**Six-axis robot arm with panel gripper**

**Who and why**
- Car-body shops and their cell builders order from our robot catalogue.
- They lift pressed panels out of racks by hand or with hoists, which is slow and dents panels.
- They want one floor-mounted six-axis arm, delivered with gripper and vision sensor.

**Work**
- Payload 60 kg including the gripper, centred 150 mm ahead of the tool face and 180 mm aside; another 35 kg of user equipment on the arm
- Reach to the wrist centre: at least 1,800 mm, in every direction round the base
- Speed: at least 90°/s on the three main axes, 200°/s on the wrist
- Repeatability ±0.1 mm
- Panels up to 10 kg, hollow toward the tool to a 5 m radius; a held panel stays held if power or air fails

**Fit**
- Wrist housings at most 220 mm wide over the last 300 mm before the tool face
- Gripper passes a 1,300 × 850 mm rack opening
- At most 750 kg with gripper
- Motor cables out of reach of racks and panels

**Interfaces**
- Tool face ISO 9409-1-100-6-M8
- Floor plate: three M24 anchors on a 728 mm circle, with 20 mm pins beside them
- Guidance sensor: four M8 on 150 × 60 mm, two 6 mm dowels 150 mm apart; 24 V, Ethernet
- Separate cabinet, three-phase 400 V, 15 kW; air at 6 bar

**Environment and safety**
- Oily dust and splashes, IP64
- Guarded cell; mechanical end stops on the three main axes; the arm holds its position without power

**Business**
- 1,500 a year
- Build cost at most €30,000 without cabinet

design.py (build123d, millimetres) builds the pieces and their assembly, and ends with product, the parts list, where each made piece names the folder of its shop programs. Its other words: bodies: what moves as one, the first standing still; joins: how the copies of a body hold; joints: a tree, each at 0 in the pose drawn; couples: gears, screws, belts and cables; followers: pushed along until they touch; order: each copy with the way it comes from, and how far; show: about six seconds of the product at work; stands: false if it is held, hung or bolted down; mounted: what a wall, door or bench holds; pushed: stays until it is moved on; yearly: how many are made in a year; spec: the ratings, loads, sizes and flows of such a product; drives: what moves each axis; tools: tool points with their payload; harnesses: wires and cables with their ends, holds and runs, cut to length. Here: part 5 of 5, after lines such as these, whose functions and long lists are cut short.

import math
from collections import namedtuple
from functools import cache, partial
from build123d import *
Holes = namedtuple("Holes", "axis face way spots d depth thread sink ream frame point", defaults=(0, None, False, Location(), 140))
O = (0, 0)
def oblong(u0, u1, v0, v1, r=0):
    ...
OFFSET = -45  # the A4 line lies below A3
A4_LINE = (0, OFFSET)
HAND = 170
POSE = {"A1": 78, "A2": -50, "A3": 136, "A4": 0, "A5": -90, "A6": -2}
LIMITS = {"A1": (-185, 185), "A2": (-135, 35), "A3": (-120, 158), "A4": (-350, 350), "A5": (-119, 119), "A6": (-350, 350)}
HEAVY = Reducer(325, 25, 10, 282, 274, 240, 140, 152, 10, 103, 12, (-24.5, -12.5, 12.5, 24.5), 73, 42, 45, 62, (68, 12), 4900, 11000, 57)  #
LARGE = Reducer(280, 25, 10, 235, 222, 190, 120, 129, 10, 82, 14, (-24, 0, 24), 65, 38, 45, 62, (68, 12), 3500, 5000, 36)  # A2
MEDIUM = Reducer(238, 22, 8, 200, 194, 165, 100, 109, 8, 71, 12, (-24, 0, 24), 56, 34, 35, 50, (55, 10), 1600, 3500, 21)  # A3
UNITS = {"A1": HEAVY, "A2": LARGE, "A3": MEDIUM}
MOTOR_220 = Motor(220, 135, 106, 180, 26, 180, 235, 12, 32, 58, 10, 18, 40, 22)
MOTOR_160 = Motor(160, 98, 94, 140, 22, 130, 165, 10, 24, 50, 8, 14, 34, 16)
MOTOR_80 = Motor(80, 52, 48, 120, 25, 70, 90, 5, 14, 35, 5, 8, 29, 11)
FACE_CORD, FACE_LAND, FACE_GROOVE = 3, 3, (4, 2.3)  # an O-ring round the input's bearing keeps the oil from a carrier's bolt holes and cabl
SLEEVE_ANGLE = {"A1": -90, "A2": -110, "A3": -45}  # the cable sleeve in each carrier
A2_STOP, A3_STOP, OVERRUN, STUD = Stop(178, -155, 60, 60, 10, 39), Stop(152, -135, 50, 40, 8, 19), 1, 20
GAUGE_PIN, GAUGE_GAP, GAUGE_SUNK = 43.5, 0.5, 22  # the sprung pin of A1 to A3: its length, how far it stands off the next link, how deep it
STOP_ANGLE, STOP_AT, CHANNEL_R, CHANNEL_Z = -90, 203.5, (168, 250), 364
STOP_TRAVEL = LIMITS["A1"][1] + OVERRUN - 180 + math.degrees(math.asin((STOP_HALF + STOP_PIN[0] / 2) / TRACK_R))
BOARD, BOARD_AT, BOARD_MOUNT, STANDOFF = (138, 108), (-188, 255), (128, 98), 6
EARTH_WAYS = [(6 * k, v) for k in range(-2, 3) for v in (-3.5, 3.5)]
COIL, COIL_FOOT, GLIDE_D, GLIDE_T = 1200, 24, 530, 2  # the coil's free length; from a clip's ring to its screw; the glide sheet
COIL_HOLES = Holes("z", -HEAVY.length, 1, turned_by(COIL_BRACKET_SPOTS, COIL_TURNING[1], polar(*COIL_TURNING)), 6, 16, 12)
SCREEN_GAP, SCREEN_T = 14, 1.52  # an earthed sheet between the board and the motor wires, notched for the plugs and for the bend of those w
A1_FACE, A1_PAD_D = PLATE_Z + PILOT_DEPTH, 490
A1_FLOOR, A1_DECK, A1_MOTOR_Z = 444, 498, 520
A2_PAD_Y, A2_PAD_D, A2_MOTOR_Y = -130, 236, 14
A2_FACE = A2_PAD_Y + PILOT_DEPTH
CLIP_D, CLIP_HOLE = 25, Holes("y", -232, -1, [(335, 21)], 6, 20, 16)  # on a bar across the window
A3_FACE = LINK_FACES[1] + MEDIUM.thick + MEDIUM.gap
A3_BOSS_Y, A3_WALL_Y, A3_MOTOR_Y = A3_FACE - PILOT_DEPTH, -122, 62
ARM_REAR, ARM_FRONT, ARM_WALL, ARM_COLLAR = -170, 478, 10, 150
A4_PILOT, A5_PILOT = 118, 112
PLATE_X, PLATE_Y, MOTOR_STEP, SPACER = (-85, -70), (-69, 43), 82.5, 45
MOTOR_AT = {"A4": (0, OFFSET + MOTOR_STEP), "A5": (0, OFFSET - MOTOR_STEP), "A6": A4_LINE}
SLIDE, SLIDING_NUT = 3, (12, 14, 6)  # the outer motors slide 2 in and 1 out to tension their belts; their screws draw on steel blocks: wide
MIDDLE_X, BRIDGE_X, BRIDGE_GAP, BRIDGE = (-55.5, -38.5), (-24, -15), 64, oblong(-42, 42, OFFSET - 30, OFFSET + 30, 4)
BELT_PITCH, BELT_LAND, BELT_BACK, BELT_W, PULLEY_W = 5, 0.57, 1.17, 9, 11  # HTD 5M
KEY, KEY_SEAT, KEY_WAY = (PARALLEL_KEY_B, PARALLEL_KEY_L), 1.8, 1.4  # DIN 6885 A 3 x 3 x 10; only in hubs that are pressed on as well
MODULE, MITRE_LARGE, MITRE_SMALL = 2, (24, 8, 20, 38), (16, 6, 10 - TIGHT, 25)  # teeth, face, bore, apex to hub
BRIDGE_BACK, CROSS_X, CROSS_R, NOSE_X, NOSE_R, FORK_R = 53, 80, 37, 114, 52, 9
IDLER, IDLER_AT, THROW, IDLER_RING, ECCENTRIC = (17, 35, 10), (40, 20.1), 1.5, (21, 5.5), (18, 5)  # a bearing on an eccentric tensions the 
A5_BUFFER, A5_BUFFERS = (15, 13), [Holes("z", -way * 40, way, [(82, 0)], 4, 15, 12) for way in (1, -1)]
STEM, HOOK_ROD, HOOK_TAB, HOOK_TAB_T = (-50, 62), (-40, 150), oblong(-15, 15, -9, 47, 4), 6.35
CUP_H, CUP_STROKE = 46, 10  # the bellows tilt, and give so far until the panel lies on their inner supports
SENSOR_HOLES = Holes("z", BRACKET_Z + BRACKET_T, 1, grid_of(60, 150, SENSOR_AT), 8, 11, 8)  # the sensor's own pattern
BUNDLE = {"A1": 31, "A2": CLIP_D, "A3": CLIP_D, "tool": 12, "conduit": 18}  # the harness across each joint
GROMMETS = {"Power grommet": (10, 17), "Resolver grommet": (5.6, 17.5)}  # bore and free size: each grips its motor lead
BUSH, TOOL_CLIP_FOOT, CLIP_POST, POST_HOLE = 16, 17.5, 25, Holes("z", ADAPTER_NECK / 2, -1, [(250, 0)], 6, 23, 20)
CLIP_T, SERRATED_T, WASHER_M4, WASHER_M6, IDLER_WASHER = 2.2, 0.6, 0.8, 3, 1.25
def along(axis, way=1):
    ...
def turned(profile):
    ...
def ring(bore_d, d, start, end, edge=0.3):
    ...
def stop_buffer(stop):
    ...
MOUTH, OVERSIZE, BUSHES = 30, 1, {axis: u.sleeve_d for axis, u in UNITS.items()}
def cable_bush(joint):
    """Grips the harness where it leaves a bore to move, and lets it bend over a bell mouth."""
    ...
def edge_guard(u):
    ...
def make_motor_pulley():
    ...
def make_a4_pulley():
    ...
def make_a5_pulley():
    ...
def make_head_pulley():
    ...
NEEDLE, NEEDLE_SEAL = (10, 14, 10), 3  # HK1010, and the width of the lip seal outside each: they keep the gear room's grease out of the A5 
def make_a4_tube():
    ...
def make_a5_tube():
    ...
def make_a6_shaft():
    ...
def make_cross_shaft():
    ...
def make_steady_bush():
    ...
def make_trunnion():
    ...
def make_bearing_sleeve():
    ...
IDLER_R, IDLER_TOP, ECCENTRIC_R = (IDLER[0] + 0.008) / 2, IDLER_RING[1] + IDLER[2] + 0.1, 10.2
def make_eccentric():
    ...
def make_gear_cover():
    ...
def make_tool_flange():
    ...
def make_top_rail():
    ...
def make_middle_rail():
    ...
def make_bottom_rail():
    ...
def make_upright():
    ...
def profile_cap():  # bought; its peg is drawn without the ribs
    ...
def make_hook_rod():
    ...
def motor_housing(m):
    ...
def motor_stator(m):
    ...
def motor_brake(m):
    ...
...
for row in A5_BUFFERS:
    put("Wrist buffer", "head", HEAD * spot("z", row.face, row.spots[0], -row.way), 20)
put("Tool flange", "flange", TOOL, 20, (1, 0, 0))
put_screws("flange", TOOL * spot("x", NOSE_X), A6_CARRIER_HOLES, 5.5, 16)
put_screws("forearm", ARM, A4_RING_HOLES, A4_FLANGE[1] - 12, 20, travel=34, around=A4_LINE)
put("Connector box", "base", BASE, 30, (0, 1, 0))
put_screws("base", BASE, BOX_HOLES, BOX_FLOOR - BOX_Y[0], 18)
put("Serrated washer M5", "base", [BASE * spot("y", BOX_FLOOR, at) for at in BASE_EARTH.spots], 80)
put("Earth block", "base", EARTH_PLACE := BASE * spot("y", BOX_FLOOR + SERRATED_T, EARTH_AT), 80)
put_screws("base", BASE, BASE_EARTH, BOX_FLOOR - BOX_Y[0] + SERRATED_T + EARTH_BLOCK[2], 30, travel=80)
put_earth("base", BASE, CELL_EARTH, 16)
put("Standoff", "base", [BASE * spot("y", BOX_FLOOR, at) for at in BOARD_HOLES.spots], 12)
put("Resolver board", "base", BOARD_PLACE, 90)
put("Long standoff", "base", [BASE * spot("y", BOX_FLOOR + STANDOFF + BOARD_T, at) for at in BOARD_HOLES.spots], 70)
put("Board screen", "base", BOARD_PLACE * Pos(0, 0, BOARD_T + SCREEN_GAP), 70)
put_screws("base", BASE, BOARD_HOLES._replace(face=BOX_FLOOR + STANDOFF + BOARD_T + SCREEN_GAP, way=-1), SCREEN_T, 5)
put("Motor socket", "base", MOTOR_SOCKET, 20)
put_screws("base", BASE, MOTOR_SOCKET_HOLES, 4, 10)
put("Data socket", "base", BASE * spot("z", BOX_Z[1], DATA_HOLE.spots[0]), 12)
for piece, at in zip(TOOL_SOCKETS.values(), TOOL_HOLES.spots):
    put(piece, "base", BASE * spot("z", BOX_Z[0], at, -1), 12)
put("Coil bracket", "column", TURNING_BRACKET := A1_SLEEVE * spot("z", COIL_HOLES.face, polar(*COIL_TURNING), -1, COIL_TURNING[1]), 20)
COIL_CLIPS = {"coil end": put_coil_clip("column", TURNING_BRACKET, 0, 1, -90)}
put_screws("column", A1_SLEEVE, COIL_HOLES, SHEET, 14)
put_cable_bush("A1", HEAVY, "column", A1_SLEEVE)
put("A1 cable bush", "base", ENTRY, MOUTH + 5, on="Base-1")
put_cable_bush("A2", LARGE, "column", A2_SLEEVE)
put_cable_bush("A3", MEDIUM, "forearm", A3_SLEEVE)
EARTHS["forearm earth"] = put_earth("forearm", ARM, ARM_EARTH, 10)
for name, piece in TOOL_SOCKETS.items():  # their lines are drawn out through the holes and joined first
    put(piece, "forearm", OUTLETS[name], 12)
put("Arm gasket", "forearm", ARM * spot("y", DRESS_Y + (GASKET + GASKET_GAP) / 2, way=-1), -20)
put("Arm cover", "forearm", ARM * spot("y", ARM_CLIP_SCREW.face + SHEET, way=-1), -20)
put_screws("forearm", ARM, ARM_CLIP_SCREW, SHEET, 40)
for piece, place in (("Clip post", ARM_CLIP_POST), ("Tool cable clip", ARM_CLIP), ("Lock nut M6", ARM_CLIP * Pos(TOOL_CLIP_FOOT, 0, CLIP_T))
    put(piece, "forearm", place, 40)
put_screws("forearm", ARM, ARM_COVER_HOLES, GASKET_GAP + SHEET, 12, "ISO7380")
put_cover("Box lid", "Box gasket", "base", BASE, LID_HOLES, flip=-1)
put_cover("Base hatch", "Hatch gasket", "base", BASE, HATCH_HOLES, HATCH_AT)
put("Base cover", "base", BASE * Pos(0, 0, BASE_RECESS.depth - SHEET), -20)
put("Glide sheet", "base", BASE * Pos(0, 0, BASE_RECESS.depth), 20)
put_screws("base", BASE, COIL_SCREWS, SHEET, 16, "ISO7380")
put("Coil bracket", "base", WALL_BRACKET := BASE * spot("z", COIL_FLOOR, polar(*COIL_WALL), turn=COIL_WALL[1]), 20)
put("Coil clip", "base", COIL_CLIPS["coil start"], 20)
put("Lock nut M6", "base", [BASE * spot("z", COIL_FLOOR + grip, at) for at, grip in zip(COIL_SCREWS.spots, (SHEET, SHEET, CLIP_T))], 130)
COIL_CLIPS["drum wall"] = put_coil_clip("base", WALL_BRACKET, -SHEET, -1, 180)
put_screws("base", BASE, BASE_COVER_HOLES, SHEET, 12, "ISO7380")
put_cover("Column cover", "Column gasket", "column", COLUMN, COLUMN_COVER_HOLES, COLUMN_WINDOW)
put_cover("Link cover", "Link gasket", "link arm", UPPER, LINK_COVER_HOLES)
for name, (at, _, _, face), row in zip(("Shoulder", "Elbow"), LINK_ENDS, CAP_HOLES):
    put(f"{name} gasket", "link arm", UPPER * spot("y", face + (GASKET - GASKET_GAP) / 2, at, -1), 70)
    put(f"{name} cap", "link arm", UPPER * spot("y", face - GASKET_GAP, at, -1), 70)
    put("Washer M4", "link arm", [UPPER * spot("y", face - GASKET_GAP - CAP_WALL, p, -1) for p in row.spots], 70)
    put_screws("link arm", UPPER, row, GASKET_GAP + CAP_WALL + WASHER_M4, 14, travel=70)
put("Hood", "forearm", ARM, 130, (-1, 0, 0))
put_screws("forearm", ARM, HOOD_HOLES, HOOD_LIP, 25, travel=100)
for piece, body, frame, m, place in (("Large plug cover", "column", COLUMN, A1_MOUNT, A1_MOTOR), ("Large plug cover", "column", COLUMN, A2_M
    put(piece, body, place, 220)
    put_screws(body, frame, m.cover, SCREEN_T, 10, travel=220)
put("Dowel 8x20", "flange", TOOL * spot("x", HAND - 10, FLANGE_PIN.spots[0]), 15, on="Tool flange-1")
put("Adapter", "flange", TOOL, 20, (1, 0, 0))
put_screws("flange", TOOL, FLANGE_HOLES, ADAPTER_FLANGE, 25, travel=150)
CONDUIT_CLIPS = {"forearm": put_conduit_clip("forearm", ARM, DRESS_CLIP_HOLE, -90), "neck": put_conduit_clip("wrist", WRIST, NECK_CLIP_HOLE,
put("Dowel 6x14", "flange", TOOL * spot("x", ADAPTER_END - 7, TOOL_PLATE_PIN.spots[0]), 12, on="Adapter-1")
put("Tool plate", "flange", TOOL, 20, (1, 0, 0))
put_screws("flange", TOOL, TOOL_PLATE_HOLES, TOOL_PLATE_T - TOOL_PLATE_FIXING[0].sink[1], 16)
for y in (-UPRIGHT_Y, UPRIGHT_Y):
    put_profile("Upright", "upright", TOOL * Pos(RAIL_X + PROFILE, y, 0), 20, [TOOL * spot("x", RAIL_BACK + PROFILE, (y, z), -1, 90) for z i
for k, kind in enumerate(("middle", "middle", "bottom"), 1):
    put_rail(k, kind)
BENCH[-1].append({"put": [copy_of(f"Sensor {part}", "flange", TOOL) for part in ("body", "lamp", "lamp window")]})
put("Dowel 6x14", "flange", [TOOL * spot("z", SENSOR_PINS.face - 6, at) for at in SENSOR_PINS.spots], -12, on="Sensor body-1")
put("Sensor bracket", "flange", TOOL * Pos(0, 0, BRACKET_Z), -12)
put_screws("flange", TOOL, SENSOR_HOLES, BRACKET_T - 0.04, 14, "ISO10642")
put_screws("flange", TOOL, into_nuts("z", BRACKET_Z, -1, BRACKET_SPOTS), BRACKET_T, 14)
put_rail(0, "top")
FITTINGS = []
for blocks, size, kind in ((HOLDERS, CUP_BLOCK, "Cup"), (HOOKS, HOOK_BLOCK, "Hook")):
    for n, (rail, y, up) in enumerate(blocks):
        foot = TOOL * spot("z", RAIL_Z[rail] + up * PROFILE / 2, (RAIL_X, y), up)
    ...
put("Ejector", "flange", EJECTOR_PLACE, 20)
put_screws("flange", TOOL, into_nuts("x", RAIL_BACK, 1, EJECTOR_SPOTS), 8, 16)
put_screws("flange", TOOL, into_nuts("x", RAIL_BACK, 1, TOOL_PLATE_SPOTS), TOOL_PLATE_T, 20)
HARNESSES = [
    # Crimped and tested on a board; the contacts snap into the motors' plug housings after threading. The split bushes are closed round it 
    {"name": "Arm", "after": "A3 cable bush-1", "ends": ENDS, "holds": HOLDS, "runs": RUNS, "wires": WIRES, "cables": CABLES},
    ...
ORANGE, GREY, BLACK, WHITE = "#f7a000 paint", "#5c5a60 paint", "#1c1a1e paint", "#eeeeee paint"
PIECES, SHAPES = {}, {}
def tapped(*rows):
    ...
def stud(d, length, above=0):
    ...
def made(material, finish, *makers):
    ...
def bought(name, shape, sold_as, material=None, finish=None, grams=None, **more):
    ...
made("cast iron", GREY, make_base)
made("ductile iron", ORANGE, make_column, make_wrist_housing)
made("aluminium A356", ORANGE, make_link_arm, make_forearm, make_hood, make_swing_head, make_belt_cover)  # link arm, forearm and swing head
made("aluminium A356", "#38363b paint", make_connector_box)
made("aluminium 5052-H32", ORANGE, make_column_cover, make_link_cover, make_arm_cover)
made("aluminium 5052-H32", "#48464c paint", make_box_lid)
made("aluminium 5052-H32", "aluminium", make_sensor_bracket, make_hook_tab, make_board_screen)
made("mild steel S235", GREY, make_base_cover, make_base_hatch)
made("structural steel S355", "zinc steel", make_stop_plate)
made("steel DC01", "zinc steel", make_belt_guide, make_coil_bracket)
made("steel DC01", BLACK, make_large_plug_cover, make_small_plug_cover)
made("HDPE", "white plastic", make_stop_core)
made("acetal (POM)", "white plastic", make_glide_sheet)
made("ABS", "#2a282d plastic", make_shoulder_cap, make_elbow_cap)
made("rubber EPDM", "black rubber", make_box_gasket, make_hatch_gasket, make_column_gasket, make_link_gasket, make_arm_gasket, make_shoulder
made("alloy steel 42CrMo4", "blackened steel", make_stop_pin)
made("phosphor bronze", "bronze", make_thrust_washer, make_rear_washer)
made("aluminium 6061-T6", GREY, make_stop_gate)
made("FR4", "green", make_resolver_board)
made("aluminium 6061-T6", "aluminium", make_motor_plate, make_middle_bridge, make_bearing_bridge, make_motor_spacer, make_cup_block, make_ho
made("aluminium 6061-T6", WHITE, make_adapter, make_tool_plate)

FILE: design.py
made("aluminium 6061-T6", ORANGE, make_gear_cover)
made("aluminium 6063-T6", "anodised aluminium", make_top_rail, make_middle_rail, make_bottom_rail, make_upright)
made("steel C45", "blackened steel", make_motor_pulley, make_a4_pulley, make_a5_pulley, make_head_pulley, make_trunnion, make_bearing_sleeve, make_eccentric, make_a4_tube, make_a5_tube)
made("hardened shaft steel", "steel", make_cross_shaft)
made("bearing steel 100Cr6", "ground steel", make_a6_shaft)
made("alloy steel 42CrMo4", "nickel", make_tool_flange, make_hook_rod)
made("acetal (POM)", "white plastic", make_steady_bush)

for size, m, rating, grams in ((220, MOTOR_220, "4.5 kW, 25 N m at stall, 70 N m peak, 3500 rpm, 12 A", 25000), (160, MOTOR_160, "3 kW, 13 N m at stall, 38 N m peak, 3500 rpm, 8 A", 13000),
                               (80, MOTOR_80, "1 kW, 3.3 N m at stall, 9.5 N m peak, 5000 rpm, 2.6 A", 3400)):
    for part, shape, material, finish, share in (("housing", motor_housing, "aluminium", BLACK, 0.27), ("stator", motor_stator, "electrical steel and copper", "copper", 0.35), ("rotor", motor_rotor, "steel and magnets", "steel", 0.23),
                                                 ("brake", motor_brake, "steel", "zinc steel", 0.13), ("resolver", motor_resolver, "steel and copper", "steel", 0.02)):
        bought(f"Motor {size} {part}", partial(shape, m), f"AC servo motor, {size} frame, 400 V {rating}, with 24 V spring brake, resolver and thermistor", material, finish, round(grams * share),
               threads=tapped(shaft_centre(m)) if part == "rotor" else [])

RATIO = {"A1": 141, "A2": 171, "A3": 141, "A4": 81, "A5": 81, "A6": 61}
REDUCERS = {"A4": ("245 N m, hollow input, crossed roller bearing", 4200, a4_case, a4_carrier, a4_input, tapped(A4_GAUGE), []),
            "A5": ("245 N m, 610 N m in starts and stops, angular contact bearings", 3800, a5_case, a5_carrier, partial(keyed_input, 20, 26, 39, 83, (11, 91)), [], []),
            "A6": ("120 N m, crossed roller bearing", 1600, a6_case, a6_carrier, partial(keyed_input, 10, 13, 26, 55), tapped(A6_GAUGE), tapped(A6_CARRIER_HOLES))}
for axis, u, m, reach in (("A1", HEAVY, MOTOR_220, A1_MOTOR_Z - A1_FACE), ("A2", LARGE, MOTOR_220, A2_MOTOR_Y - A2_FACE), ("A3", MEDIUM, MOTOR_160, A3_MOTOR_Y - A3_FACE)):
    REDUCERS[axis] = (f"{u.torque} N m, three cranks, angular contact bearings for a tilting moment of {u.tilt} N m and twice that in a stop, built to order with a cable sleeve", 1000 * u.kg,
                      partial(reducer_case, u), partial(reducer_carrier, u, axis == "A1"), partial(reducer_input, u, m, reach), [], tapped(oil_holes(u, axis == "A1"), *[COIL_HOLES] * (axis == "A1")))
for axis, (rating, grams, case, carrier, pinion, case_threads, carrier_threads) in REDUCERS.items():
    size = UNITS.get(axis, axis)
    parts = [("case", case, "steel" if axis == "A1" else ORANGE, 0.33, case_threads), ("carrier", carrier, "steel", 0.4 if size in WORKS else 0.64, carrier_threads), ("input", pinion, "steel", 0.03, [])]
    if size in WORKS:
        parts += [("disc", partial(cycloid_disc, WORKS[size]), "ground steel", 0.03 if axis == "A5" else 0.05, []), ("crank", partial(crank, WORKS[size]), "ground steel", 0.02, [])]
    if axis in UNITS:
        parts += [("bearing", partial(main_bearing, size), "ground steel", 0.022, [])]
    for part, shape, finish, share, threads in parts:
        bought(f"{axis} reducer {part}", shape, f"cycloidal reducer {RATIO[axis]} to 1, {rating}", "bearing steel", finish, round(grams * share), threads=threads)

for size, sizes, grams in (("30x42", (30, 42, 7), 26), ("40x52", (40, 52, 7), 33), ("60x78", (60, 78, 10), 103), ("6804", (20, 32, 7), 18), ("6900", (10, 22, 6), 10),
                           ("6003", IDLER, 39), ("22x44", (22, 44, 12), 74)):
    for part in ("outer", "inner"):
        bought(f"Bearing {size} {part}", partial(bearing_ring, sizes, part == "outer"), "sealed ball bearing {} x {} x {}, clearance C3".format(*sizes), "bearing steel", "ground steel", grams / 2)
for name, gear, grams in (("Large mitre gear", MITRE_LARGE, 95), ("Small mitre gear", MITRE_SMALL, 38)):
    bought(name, partial(mitre_gear, *gear), f"mitre gear, module {MODULE}, {gear[0]} teeth, bore {gear[2]:.0f} with {KEY[0]} mm keyway, case-hardened, ground and lapped", "case-hardened steel", "steel", grams)
for name, d, outside, grams in (("Large shim", 20, 28, 2.4), ("Small shim", 10, 16, 1)):
    bought(name, partial(turned, oblong(d / 2 + 0.05, outside / 2, 0, 1)), f"shim ring DIN 988 {d} x {outside} x 1, chosen from 0.8 to 1.2", "steel", "bright steel", grams)
for name, (wheels, teeth) in BELTS.items():
    bought(name, partial(belt, wheels), f"timing belt round-tooth 5 mm, {BELT_W} wide, endless, {teeth * BELT_PITCH} long, {teeth} teeth", "rubber", "black rubber", 10, flexible=True)
for u in (LARGE, MEDIUM):
    bought(f"Shaft seal {u.shaft}", partial(shaft_seal, u), f"rotary shaft seal {u.shaft} x {u.seal} x 8, type A, FKM", "rubber FKM", "brown rubber", 15)
    bought(f"Carrier O-ring {u.shaft}", partial(Torus, (u.bearing[0] + FACE_CORD) / 2 + FACE_LAND, FACE_CORD / 2), f"ORING {u.bearing[0] + 2 * FACE_LAND}x{FACE_CORD}")
    for part in ("outer", "inner"):
        bought(f"Bearing {u.shaft}x{u.bearing[0]} {part}", partial(bearing_ring, (u.shaft, *u.bearing), part == "outer"), "open ball bearing {} x {} x {}, clearance C3".format(u.shaft, *u.bearing),
               "bearing steel", "ground steel", 65 if u is LARGE else 38)
for d, cord in ((HEAVY.pilot, 3), (LARGE.pilot, 3), (MEDIUM.pilot, 3), (A4_PILOT, 2)):
    bought(f"O-ring {d}", partial(Torus, d / 2 - 0.3 * cord, cord / 2), f"ORING {d - 1.6 * cord:.0f}x{cord}")
bought("Filler O-ring", partial(Torus, 11, 1), "ORING 20x2")
for u in UNITS.values():
    bought(f"Edge guard {u.sleeve_d}", partial(edge_guard, u), f"rubber edge protection sleeve {u.sleeve_d} x {u.sleeve_d - 3} x {BUSH}", "rubber NBR", "black rubber", 5)
for joint in SLEEVE_ANGLE:
    bought(f"{joint} cable bush", partial(cable_bush, joint), f"split cable grommet {BUSHES[joint]} x {BUNDLE[joint]} x {MOUTH} with bell mouth", "rubber NBR", "black rubber", 30)
for name, d, length in (("Dowel 4x12", 4, 12), ("Dowel 6x14", 6, 14), ("Dowel 8x20", 8, 20)):
    bought(name, partial(turned, ring(0, d, 0, length, d / 10)), f"ISO2338 {d}x{length}")
for name, sizes in SCREWS.items():
    bought(name, partial(screw, *sizes), "{} M{}x{}".format(*sizes))
for name, sold_as, d, height, finish in (("Data socket", "M23 panel socket, 8 pins", 26, 30, "black plastic"), ("Tool power socket", "M12 panel socket, A-coded, 8 pins", 14, 16, "nickel"),
                                         ("Ethernet socket", "M12 panel socket, D-coded, 4 pins", 14, 16, "nickel"), ("Air inlet", "bulkhead push-in fitting for 6 mm hose", 13, 18, "nickel")):
    bought(name, partial(panel_socket, d, height), sold_as + ", M16 x 1.5", "brass", finish, 25, threads=stud(16, 8))
for name, d, stretch in (("Round cup", 72, 1), ("Oval cup", 64, 1.7), ("Small cup", 30, 1)):
    bought(name, partial(vacuum_cup, d, stretch), f"bellows vacuum cup {d * stretch:.0f} x {d / stretch:.0f}, stroke {CUP_STROKE}, nitrile with inner supports, on an M10 spigot with sealing ring", "aluminium and nitrile", "black rubber", d // 2, threads=stud(10, 10))
for name, shape, finish, grams in (("Sensor body", sensor_body, "#2b252a paint", 2600), ("Sensor lamp", sensor_lamp, WHITE, 380), ("Sensor lamp window", lamp_window, "#d8605c plastic", 20)):
    bought(name, shape, "robot guidance sensor with camera, laser cross and LED lamp, 24 V 1.2 A, Ethernet", "aluminium", finish, grams, threads=tapped(SENSOR_HOLES) if shape is sensor_body else [])
for name, stop, grams in (("Shoulder buffer", A2_STOP, 270), ("Elbow buffer", A3_STOP, 135)):
    bought(name, partial(stop_buffer, stop), f"stop buffer {stop.d} x {stop.length}, polyurethane 95 Shore A, bonded to a plate with one stud M{stop.stud} x {STUD}", "polyurethane rubber on steel", "#d08a1e rubber", grams, threads=stud(stop.stud, STUD))
bought("Wrist buffer", wrist_buffer, "rubber stop buffer {} x {}, bonded to a plate with one stud M4 x 10".format(*A5_BUFFER), "rubber NR on steel", "black rubber", 5, threads=stud(4, 10))
bought("Profile cap", profile_cap, "cover cap for profile 30 x 30, slot 8, with ribbed peg", "PA6", "black plastic", 3)
bought("Motor socket", motor_socket, "heavy-duty panel connector, size 16 B, 40 poles and earth, 500 V 16 A", "aluminium", "#48464c paint", 260)
bought("Ejector", ejector, "compact vacuum ejector 24 V 4 W, 65 l/min, with normally open suction valve, blow-off valve, non-return valve, vacuum switch set to -0.6 bar and four vacuum ports", "aluminium", "aluminium", 195)
bought("Hose fitting", partial(turned, [(2, -9), (5, -9), (5, 0), (7, 0), (7, 8), (11, 14, 4), (11, 28, 8), (6, 40), (2, 40)]), "push-in fitting M10 for 6 mm hose, with sealing ring, full bore", "brass and PBT", "black plastic", 18, threads=stud(10, 9))
bought("Needle bearing", partial(turned, ring(NEEDLE[0] + 0.06, NEEDLE[1], 0, NEEDLE[2], 0.5)), "drawn cup needle bearing HK1010, 10 x 14 x 10", "bearing steel", "steel", 4)
bought("Shaft seal 10", needle_seal, f"rotary shaft seal {NEEDLE[0]} x {NEEDLE[1]} x {NEEDLE_SEAL}, type G for needle bearings, NBR", "rubber NBR", "black rubber", 0.5)
bought("Sliding nut", sliding_nut, "sliding block M5, {} x {} x {}".format(*SLIDING_NUT), "steel", "zinc steel", 7, threads=tapped(Holes("z", 0, 1, [O], 5, SLIDING_NUT[2], SLIDING_NUT[2])))
bought("End cap", partial(turned, [(0, 5), (24, 5), (24, 0), (25.5, 0), (26, 0.8), (26, 7), (0, 7)]), "sealing end cap 52 x 7, rubber on steel", "rubber NBR", "black rubber", 14)
bought("Coupling", coupling, "rigid shaft coupling, 14 mm keyed with set screw to involute spline 10 x 0.5", "steel", "blackened steel", 110, threads=tapped(COUPLING_SCREW))
bought("Parallel key", make_parallel_key_key, "parallel key DIN6885 A 3 x 3 x 10, steel C45", "steel C45", "bright steel", 0.66)
bought("Oil plug", partial(with_socket, [(0, -12), (8, -12), (8, 0), (10.5, 0), (10.5, 3), (0, 3)], 8, 3, 7.5), "screw plug DIN908 M16x1.5 with sealing ring", "steel", "zinc steel", 22, threads=stud(16, 12))
bought("Drain valve", drain_valve, "oil drain valve M16x1.5, opened by screwing its hose on", "brass", "brass", 45, threads=stud(16, 12))

bought("Filler elbow", filler_elbow, "elbow fitting M16x1.5, male and female", "steel", "zinc steel", 140, threads=stud(16, 14) + tapped(ELBOW_PORT))
bought("Filler pipe", filler_pipe, f"extension nipple M16x1.5, male and female, {FILLER_MOUTH.face} long", "steel", "zinc steel", 145, threads=stud(16, 10) + tapped(FILLER_MOUTH))
bought("Grease plug", partial(screw, "ISO4026", 8, 8), "screw plug M8 with hexagon socket and sealing coat", "steel", "zinc steel", 2.4, threads=stud(8, 8))
for name, pin in (("Zeroing gauge", 7.5), ("Long zeroing gauge", GAUGE_PIN), ("A4 zeroing gauge", A4_GAUGE.depth - 2 * GAUGE_GAP), ("A6 zeroing gauge", A6_GAUGE.depth - 2 * GAUGE_GAP)):
    bought(name, partial(with_socket, [(0, -pin), (1.5, -pin), (1.5, -7), (4, -7), (4, 3), (0, 3)], 4, 3, 3), f"zeroing gauge cartridge M8 with sealed, sprung pin, {pin:g} long", "stainless steel", "steel", 4, threads=stud(8, 7, 3))
for name, (d, free) in GROMMETS.items():
    bought(name, partial(turned, [(d / 2, -10), (7.4, -10), (free / 2, -8), (free / 2, 0), (10, 0), (10, 2, 0.8), (d / 2, 2, 0.8)]), f"split sealing grommet for a 16 mm hole, bore {d}", "rubber NBR", "black rubber", 2)
for name, d, foot in (("Cable clip", CLIP_D, CLIP_HOLE.spots[0][1]), ("Tool cable clip", BUNDLE["tool"], TOOL_CLIP_FOOT), ("Conduit clip", BUNDLE["conduit"], TOOL_CLIP_FOOT),
                      ("Coil clip", BUNDLE["A1"], COIL_FOOT)):
    bought(name, partial(p_clip, d, foot), f"P-clip {d} x 15, rubber-lined", "steel", "zinc steel", d * 0.7)
bought("Clip post", partial(turned, ring(6.4, 12, 0, CLIP_POST)), f"distance sleeve 12 x 6.4 x {CLIP_POST}", "aluminium", "aluminium", 5)
bought("Slot nut", slot_nut, "T-slot nut for profile 30, slot 8, M6", "steel", "zinc steel", 11, threads=tapped(Holes("z", -0.4, -1, [O], 6, 8, 7.6)))
bought("Washer M6", partial(turned, oblong(3.2, 8.5, 0, WASHER_M6)), "heavy washer DIN 7349, 6.4 x 17 x 3", "steel", "zinc steel", 4.6)
bought("Washer M4", partial(turned, oblong(2.15, 4.5, 0, WASHER_M4)), "ISO7089 M4")
bought("Idler ring", partial(turned, ring(IDLER[0] + 0.2, IDLER_RING[0], 0, IDLER_RING[1])), "distance ring {} x {} x {}".format(IDLER[0], *IDLER_RING), "steel", "zinc steel", 5)
for d, hole, outside, grams in ((5, 5.3, 10, 0.27), (8, 8.4, 15, 0.6)):
    bought(f"Serrated washer M{d}", partial(turned, oblong(hole / 2, outside / 2, 0, SERRATED_T)), f"serrated lock washer DIN 6798 A {hole}", "steel", "zinc steel", grams)
bought("Earth block", earth_block, f"earth terminal block, {len(EARTH_WAYS)} spring clamps for 0.5 to 4 mm2, bonded through its two M5 feet", "brass", "nickel", 60)
bought("Lock nut M6", partial(lock_nut, 6, 10, 5.2, 7), "ISO7040 M6")
bought("Circlip", make_external_circlip_ring, "shaft circlip DIN 471 10 x 1, groove 9.6 x 1.1", "spring steel", "blackened spring steel", 0.427)
for name, height in (("Standoff", STANDOFF), ("Long standoff", SCREEN_GAP)):
    bought(name, partial(standoff, height), f"hexagon standoff M3 x {height}, male and female", "brass", "nickel", round(0.22 * height, 1), threads=stud(3, 5) + tapped(Holes("z", height, -1, [O], 3, 5, 4.5)))


def copies(piece):
    shape = SHAPES[piece]()
    return [place * shape for place in PLACES[piece]]


if __name__ == "__main__":
    assembly = Compound(children=[
        *copies("Base"),  # Base
        *copies("Set screw M8x10"),  # Set screw M8x10
        *copies("A1 reducer case"),  # A1 reducer case
        *copies("A1 reducer carrier"),  # A1 reducer carrier
        *copies("A1 reducer bearing"),  # A1 reducer bearing
        *copies("A1 reducer disc"),  # A1 reducer disc
        *copies("A1 reducer crank"),  # A1 reducer crank
        *copies("O-ring 282"),  # O-ring 282
        *copies("Drain valve"),  # Drain valve
        *copies("Edge guard 42"),  # Edge guard 42
        *copies("Cap screw M10x35"),  # Cap screw M10x35
        *copies("Stop core"),  # Stop core
        *copies("Stop plate"),  # Stop plate
        *copies("Countersunk screw M5x30"),  # Countersunk screw M5x30
        *copies("Stop gate"),  # Stop gate
        *copies("Cap screw M6x18"),  # Cap screw M6x18
        *copies("Column"),  # Column
        *copies("Shaft seal 45"),  # Shaft seal 45
        *copies("Bearing 45x68 outer"),  # Bearing 45x68 outer
        *copies("Bearing 45x68 inner"),  # Bearing 45x68 inner
        *copies("Carrier O-ring 45"),  # Carrier O-ring 45
        *copies("Dowel 8x20"),  # Dowel 8x20
        *copies("Power grommet"),  # Power grommet
        *copies("Resolver grommet"),  # Resolver grommet
        *copies("Stop pin"),  # Stop pin
        *copies("Long zeroing gauge"),  # Long zeroing gauge
        *copies("Shoulder buffer"),  # Shoulder buffer
        *copies("Filler O-ring"),  # Filler O-ring
        *copies("Filler elbow"),  # Filler elbow
        *copies("Filler pipe"),  # Filler pipe
        *copies("Oil plug"),  # Oil plug
        *copies("Serrated washer M5"),  # Serrated washer M5
        *copies("Cap screw M5x10"),  # Cap screw M5x10
        *copies("Cap screw M12x140"),  # Cap screw M12x140
        *copies("Motor 220 housing"),  # Motor 220 housing
        *copies("Motor 220 stator"),  # Motor 220 stator
        *copies("Motor 220 brake"),  # Motor 220 brake
        *copies("Motor 220 resolver"),  # Motor 220 resolver
        *copies("Motor 220 rotor"),  # Motor 220 rotor
        *copies("A1 reducer input"),  # A1 reducer input
        *copies("Cap screw M8x65"),  # Cap screw M8x65
        *copies("Cap screw M12x35"),  # Cap screw M12x35
        *copies("Link arm"),  # Link arm
        *copies("Elbow buffer"),  # Elbow buffer
        *copies("A2 reducer case"),  # A2 reducer case
        *copies("A2 reducer carrier"),  # A2 reducer carrier
        *copies("A2 reducer bearing"),  # A2 reducer bearing
        *copies("A2 reducer disc"),  # A2 reducer disc
        *copies("A2 reducer crank"),  # A2 reducer crank
        *copies("O-ring 235"),  # O-ring 235
        *copies("Edge guard 38"),  # Edge guard 38
        *copies("A3 reducer case"),  # A3 reducer case
        *copies("A3 reducer carrier"),  # A3 reducer carrier
        *copies("A3 reducer bearing"),  # A3 reducer bearing
        *copies("A3 reducer disc"),  # A3 reducer disc
        *copies("A3 reducer crank"),  # A3 reducer crank
        *copies("O-ring 200"),  # O-ring 200
        *copies("Edge guard 34"),  # Edge guard 34
        *copies("Cap screw M8x30"),  # Cap screw M8x30
        *copies("Cable clip"),  # Cable clip
        *copies("Cap screw M6x14"),  # Cap screw M6x14
        *copies("Cap screw M14x120"),  # Cap screw M14x120
        *copies("A2 reducer input"),  # A2 reducer input
        *copies("Forearm"),  # Forearm
        *copies("Shaft seal 35"),  # Shaft seal 35
        *copies("Bearing 35x55 outer"),  # Bearing 35x55 outer
        *copies("Bearing 35x55 inner"),  # Bearing 35x55 inner
        *copies("Carrier O-ring 35"),  # Carrier O-ring 35
        *copies("Motor plate"),  # Motor plate
        *copies("Dowel 4x12"),  # Dowel 4x12
        *copies("Dowel 6x14"),  # Dowel 6x14
        *copies("Sliding nut"),  # Sliding nut
        *copies("Motor 80 housing"),  # Motor 80 housing
        *copies("Motor 80 stator"),  # Motor 80 stator
        *copies("Motor 80 brake"),  # Motor 80 brake
        *copies("Motor 80 resolver"),  # Motor 80 resolver
        *copies("Motor 80 rotor"),  # Motor 80 rotor
        *copies("Cap screw M5x25"),  # Cap screw M5x25
        *copies("Motor spacer"),  # Motor spacer
        *copies("Coupling"),  # Coupling
        *copies("Set screw M5x6"),  # Set screw M5x6
        *copies("Cap screw M5x65"),  # Cap screw M5x65
        *copies("Motor pulley"),  # Motor pulley
        *copies("A5 pulley"),  # A5 pulley
        *copies("Bearing 30x42 outer"),  # Bearing 30x42 outer
        *copies("Bearing 30x42 inner"),  # Bearing 30x42 inner
        *copies("Arm belt"),  # Arm belt
        *copies("Middle bridge"),  # Middle bridge
        *copies("A4 pulley"),  # A4 pulley
        *copies("Bearing 40x52 outer"),  # Bearing 40x52 outer
        *copies("Bearing 40x52 inner"),  # Bearing 40x52 inner
        *copies("Bearing bridge"),  # Bearing bridge
        *copies("Cap screw M4x60"),  # Cap screw M4x60
        *copies("Cap screw M12x100"),  # Cap screw M12x100
        *copies("Motor 160 housing"),  # Motor 160 housing
        *copies("Motor 160 stator"),  # Motor 160 stator
        *copies("Motor 160 brake"),  # Motor 160 brake
        *copies("Motor 160 resolver"),  # Motor 160 resolver
        *copies("Motor 160 rotor"),  # Motor 160 rotor
        *copies("A3 reducer input"),  # A3 reducer input
        *copies("Cap screw M10x30"),  # Cap screw M10x30
        *copies("Wrist housing"),  # Wrist housing
        *copies("Grease plug"),  # Grease plug
        *copies("A5 tube"),  # A5 tube
        *copies("Steady bush"),  # Steady bush
        *copies("Set screw M4x4"),  # Set screw M4x4
        *copies("Needle bearing"),  # Needle bearing
        *copies("Shaft seal 10"),  # Shaft seal 10
        *copies("Bearing 6804 outer"),  # Bearing 6804 outer
        *copies("Bearing 6804 inner"),  # Bearing 6804 inner
        *copies("Large shim"),  # Large shim
        *copies("Parallel key"),  # Parallel key
        *copies("Large mitre gear"),  # Large mitre gear
        *copies("A6 shaft"),  # A6 shaft
        *copies("Small mitre gear"),  # Small mitre gear
        *copies("Thrust washer"),  # Thrust washer
        *copies("Rear washer"),  # Rear washer
        *copies("Circlip"),  # Circlip
        *copies("Bearing 22x44 outer"),  # Bearing 22x44 outer
        *copies("Bearing 22x44 inner"),  # Bearing 22x44 inner
        *copies("End cap"),  # End cap
        *copies("A4 reducer case"),  # A4 reducer case
        *copies("A4 reducer carrier"),  # A4 reducer carrier
        *copies("A4 reducer input"),  # A4 reducer input
        *copies("O-ring 118"),  # O-ring 118
        *copies("A4 zeroing gauge"),  # A4 zeroing gauge
        *copies("A4 tube"),  # A4 tube
        *copies("Swing head"),  # Swing head
        *copies("A5 reducer case"),  # A5 reducer case
        *copies("A5 reducer carrier"),  # A5 reducer carrier
        *copies("A5 reducer input"),  # A5 reducer input
        *copies("A5 reducer disc"),  # A5 reducer disc
        *copies("A5 reducer crank"),  # A5 reducer crank
        *copies("Gear cover"),  # Gear cover
        *copies("Cap screw M5x40"),  # Cap screw M5x40
        *copies("Zeroing gauge"),  # Zeroing gauge
        *copies("Bearing 60x78 outer"),  # Bearing 60x78 outer
        *copies("Bearing 60x78 inner"),  # Bearing 60x78 inner
        *copies("Trunnion"),  # Trunnion
        *copies("Bearing 6900 outer"),  # Bearing 6900 outer
        *copies("Bearing 6900 inner"),  # Bearing 6900 inner
        *copies("Cross shaft"),  # Cross shaft
        *copies("Small shim"),  # Small shim
        *copies("Cap screw M5x16"),  # Cap screw M5x16
        *copies("Head pulley"),  # Head pulley
        *copies("Belt guide"),  # Belt guide
        *copies("Button screw M4x10"),  # Button screw M4x10
        *copies("Bearing sleeve"),  # Bearing sleeve
        *copies("Cap screw M4x10"),  # Cap screw M4x10
        *copies("Head belt"),  # Head belt
        *copies("Eccentric"),  # Eccentric
        *copies("Bearing 6003 outer"),  # Bearing 6003 outer
        *copies("Bearing 6003 inner"),  # Bearing 6003 inner
        *copies("Idler ring"),  # Idler ring
        *copies("Cap screw M4x25"),  # Cap screw M4x25
        *copies("Belt cover"),  # Belt cover
        *copies("A6 reducer case"),  # A6 reducer case
        *copies("A6 reducer carrier"),  # A6 reducer carrier
        *copies("A6 reducer input"),  # A6 reducer input
        *copies("A6 zeroing gauge"),  # A6 zeroing gauge
        *copies("Cap screw M5x30"),  # Cap screw M5x30
        *copies("Wrist buffer"),  # Wrist buffer
        *copies("Tool flange"),  # Tool flange
        *copies("Cap screw M6x16"),  # Cap screw M6x16
        *copies("Cap screw M6x20"),  # Cap screw M6x20
        *copies("Connector box"),  # Connector box
        *copies("Earth block"),  # Earth block
        *copies("Serrated washer M8"),  # Serrated washer M8
        *copies("Cap screw M8x16"),  # Cap screw M8x16
        *copies("Standoff"),  # Standoff
        *copies("Resolver board"),  # Resolver board
        *copies("Long standoff"),  # Long standoff
        *copies("Board screen"),  # Board screen
        *copies("Cap screw M3x5"),  # Cap screw M3x5
        *copies("Motor socket"),  # Motor socket
        *copies("Data socket"),  # Data socket
        *copies("Air inlet"),  # Air inlet
        *copies("Tool power socket"),  # Tool power socket
        *copies("Ethernet socket"),  # Ethernet socket
        *copies("Coil bracket"),  # Coil bracket
        *copies("Coil clip"),  # Coil clip
        *copies("Lock nut M6"),  # Lock nut M6
        *copies("A1 cable bush"),  # A1 cable bush
        *copies("A2 cable bush"),  # A2 cable bush
        *copies("A3 cable bush"),  # A3 cable bush
        *copies("Arm gasket"),  # Arm gasket
        *copies("Arm cover"),  # Arm cover
        *copies("Cap screw M6x40"),  # Cap screw M6x40
        *copies("Clip post"),  # Clip post
        *copies("Tool cable clip"),  # Tool cable clip
        *copies("Button screw M5x12"),  # Button screw M5x12
        *copies("Box gasket"),  # Box gasket
        *copies("Box lid"),  # Box lid
        *copies("Button screw M4x12"),  # Button screw M4x12
        *copies("Hatch gasket"),  # Hatch gasket
        *copies("Base hatch"),  # Base hatch
        *copies("Base cover"),  # Base cover

        *copies("Glide sheet"),  # Glide sheet
        *copies("Button screw M6x16"),  # Button screw M6x16
        *copies("Column gasket"),  # Column gasket
        *copies("Column cover"),  # Column cover
        *copies("Link gasket"),  # Link gasket
        *copies("Link cover"),  # Link cover
        *copies("Shoulder gasket"),  # Shoulder gasket
        *copies("Shoulder cap"),  # Shoulder cap
        *copies("Washer M4"),  # Washer M4
        *copies("Cap screw M4x14"),  # Cap screw M4x14
        *copies("Elbow gasket"),  # Elbow gasket
        *copies("Elbow cap"),  # Elbow cap
        *copies("Hood"),  # Hood
        *copies("Large plug cover"),  # Large plug cover
        *copies("Small plug cover"),  # Small plug cover
        *copies("Cap screw M6x25"),  # Cap screw M6x25
        *copies("Adapter"),  # Adapter
        *copies("Cap screw M8x25"),  # Cap screw M8x25
        *copies("Conduit clip"),  # Conduit clip
        *copies("Tool plate"),  # Tool plate
        *copies("Upright"),  # Upright
        *copies("Slot nut"),  # Slot nut
        *copies("Profile cap"),  # Profile cap
        *copies("Middle rail"),  # Middle rail
        *copies("Washer M6"),  # Washer M6
        *copies("Bottom rail"),  # Bottom rail
        *copies("Sensor body"),  # Sensor body
        *copies("Sensor lamp"),  # Sensor lamp
        *copies("Sensor lamp window"),  # Sensor lamp window
        *copies("Sensor bracket"),  # Sensor bracket
        *copies("Countersunk screw M8x14"),  # Countersunk screw M8x14
        *copies("Top rail"),  # Top rail
        *copies("Cup block"),  # Cup block
        *copies("Cup stem"),  # Cup stem
        *copies("Set screw M6x8"),  # Set screw M6x8
        *copies("Oval cup"),  # Oval cup
        *copies("Hose fitting"),  # Hose fitting
        *copies("Round cup"),  # Round cup
        *copies("Small cup"),  # Small cup
        *copies("Hook block"),  # Hook block
        *copies("Hook rod"),  # Hook rod
        *copies("Hook tab"),  # Hook tab
        *copies("Ejector"),  # Ejector
    ])


def hinge(name, on, moves, frame, at, axis, **more):
    return {"name": name, "type": "hinge", "on": on, "moves": moves, "at": point(frame, *at), "axis": heading(frame, *along(axis)), **more}


AXES = {"A1": ("base", "column", COLUMN, (0, 0, A1_FACE - 60), "z"), "A2": ("column", "link arm", UPPER, (0, A2_FACE - 60, 0), "y"), "A3": ("link arm", "forearm", ARM, (0, A3_FACE - 50, 0), "y"),
        "A4": ("forearm", "wrist", ARM, (ARM_FRONT, 0, OFFSET), "x"), "A5": ("wrist", "head", WRIST, (0, 0, 0), "y"), "A6": ("head", "flange", HEAD, (NOSE_X + 15, 0, 0), "x")}
# The A5 and A6 shafts are counted from the wrist; their motors also make up for A4's turn, and the A6 motor for A5's
SPINDLES = {"A1 rotor": ("column", A1_MOTOR, (0, 0, 0), "z"), "A2 rotor": ("column", A2_MOTOR, (0, 0, 0), "z"), "A3 rotor": ("forearm", A3_MOTOR, (0, 0, 0), "z"),
            "A4 rotor": ("forearm", ARM, (PLATE_X[0], *MOTOR_AT["A4"]), "x"), "A5 rotor": ("forearm", ARM, (PLATE_X[0], *MOTOR_AT["A5"]), "x"), "A4 shaft": ("forearm", ARM, (BRIDGE_X[0], *A4_LINE), "x"),
            "A5 shaft": ("wrist", WRIST, (-42, 0, 0), "x"), "A5 input": ("wrist", WRIST, (0, 60, 0), "y"), "A6 rotor": ("wrist", WRIST, (-30, 0, 0), "x"),
            "A6 first cross shaft": ("wrist", WRIST, (0, -38, 0), "y"), "A6 second cross shaft": ("head", HEAD, (CROSS_X, -38, 0), "y"), "A6 input": ("head", HEAD, (NOSE_X, 0, 0), "x"),
            "idler": ("head", IDLER_PLACE, (0, 0, IDLER_TOP - IDLER[2] / 2), "z")}
RATINGS = {"A1": (2400, 5500, 128), "A2": (3500, 7000, 102), "A3": (1500, 3500, 128), "A4": (240, 500, 260), "A5": (240, 500, 245), "A6": (120, 280, 322)}  # N m rated and peak, degrees a second


def through_reducer(axis, follows):
    return {"follows": follows, "drive": axis, "ratio": RATIO[axis], "between": [f"{axis} reducer input-1", f"{axis} reducer carrier-1"], "unit": True}


def through_cranks(axis, follows, output):
    """The pinion turns three cranks; as many turns of these as the ring has pins take the output once round."""
    way, pins = 1 if output == "case" else -1, WORKS[UNITS.get(axis, axis)].pins
    cranks = [{"follows": f"{axis} crank {k}", "drive": axis, "ratio": way * pins, "between": [f"{axis} reducer crank-{k}", f"{axis} reducer {output}-1"], "unit": True} for k in (1, 2, 3)]
    return cranks + [{"follows": follows, "drive": f"{axis} crank 1", "ratio": (1 - RATIO[axis]) / pins, "between": [f"{axis} reducer input-1", f"{axis} reducer crank-1"], "unit": True}]


product = {
    "name": "Six-axis industrial robot arm, 60 kg, with panel gripper and vision sensor",
    "yearly": 1500,
    "pieces": PIECES,
    "bodies": BODIES,
    "joins": JOINS,
    "joints": [hinge(name, *where, range=[limit - POSE[name] for limit in LIMITS[name]]) for name, where in AXES.items()]
    + [hinge(name, on, name, *where) for name, (on, *where) in SPINDLES.items()]
    + [hinge(f"{axis} crank {k}", on, f"{axis} crank {k}", *where) for (axis, k), (on, *where) in CRANKS.items()]
    + [hinge("trailing stop", "base", "trailing stop", BASE, (0, 0, CHANNEL_Z), "z", range=[-round(STOP_TRAVEL - 0.05, 1), round(STOP_TRAVEL - 0.05, 1)])],
    "followers": [{"joint": "trailing stop", "between": ["Stop plate-1", "Stop pin-1"], "pushed": True}],  # turning the other way, the pin pushes the other plate
    "couples": [
        *through_cranks("A1", "A1 rotor", "carrier"),
        *through_cranks("A2", "A2 rotor", "case"),
        *through_cranks("A3", "A3 rotor", "carrier"),
        through_reducer("A4", "A4 shaft"),
        {"follows": "A4 rotor", "drive": "A4 shaft", "between": ["Motor pulley-1", "A4 pulley-1"], "belt": "Arm belt-2"},
        *through_cranks("A5", "A5 input", "case"),
        {"follows": "A5 shaft", "drive": "A5 input", "ratio": 1, "between": ["Large mitre gear-1", "Large mitre gear-2"]},
        {"follows": "A5 rotor", "drive": "A5 shaft", "between": ["Motor pulley-2", "A5 pulley-1"], "belt": "Arm belt-1"},
        through_reducer("A6", "A6 input"),
        {"follows": "A6 second cross shaft", "drive": "A6 input", "ratio": 1, "between": ["Small mitre gear-3", "Small mitre gear-4"]},
        {"follows": "A6 first cross shaft", "drive": "A6 second cross shaft", "between": ["Head pulley-1", "Head pulley-2"], "belt": "Head belt-1"},
        {"follows": "idler", "drive": "A6 second cross shaft", "between": ["Bearing 6003 outer-1", "Head pulley-2"], "belt": "Head belt-1", "crossed": True},
        {"follows": "A6 rotor", "drive": "A6 first cross shaft", "ratio": -1, "between": ["Small mitre gear-1", "Small mitre gear-2"]},
    ],
    "drives": [{"joint": axis, "by": list(DRIVES[axis]), "rated": rated, "peak": peak, "speed": speed, "brake": True, **{"A5": {"with": "A4"}, "A6": {"with": "A4"}}.get(axis, {})} for axis, (rated, peak, speed) in RATINGS.items()],
    "tools": [{"on": "Tool flange-1", "at": point(TOOL, HAND, 0, 0), "payload_kg": 60}],  # the rating includes the gripper, and holds 150 ahead of this point and 180 aside
    "harnesses": HARNESSES,
    "order": ORDER,
    "show": [
        {"move": {"A1": 8, "A2": 6, "A3": -32, "A5": 28, "A6": 2}, "seconds": 1},
        {"move": {"A2": -28, "A3": -26, "A5": 56}, "seconds": 1.2},
        {"move": {"A1": -115, "A2": -35, "A3": -60, "A4": 90, "A5": 35, "A6": -90}, "seconds": 1.8},
        {"move": {"A1": -135, "A2": -12, "A3": -55, "A4": 0, "A5": 161, "A6": 0}, "seconds": 1.6},
        {"move": {"A1": 0, "A2": 0, "A3": 0, "A5": 0}, "seconds": 2},
    ],
    "stands": False,
    "mounted": ["Base-1"],  # by three M24 anchors and pins, inside a guarded cell
    "spec": {"loads": [{"on": "Tool flange-1", "newtons": 590, "way": [0, 0, -1], "at": point(TOOL, HAND + 150, 180, 0)}, {"on": "Forearm-1", "newtons": 345, "way": [0, 0, -1]}],  # 60 kg at its rated centre, and 35 kg on the arm
             "grams": 665000 + 15000, "volts": 400, "watts": 15000, "mates": [["Tool flange-1", "PCD 100"]],
             "flows": [{"of": "air", "in": point(mouth, 0, 0, STEM[0] - STEM[1] - 42), "out": point(mouth, 0, 0, -2), "bore": 3.5} for _, mouth in FITTINGS]},  # from each cup through its stem to the hose
}
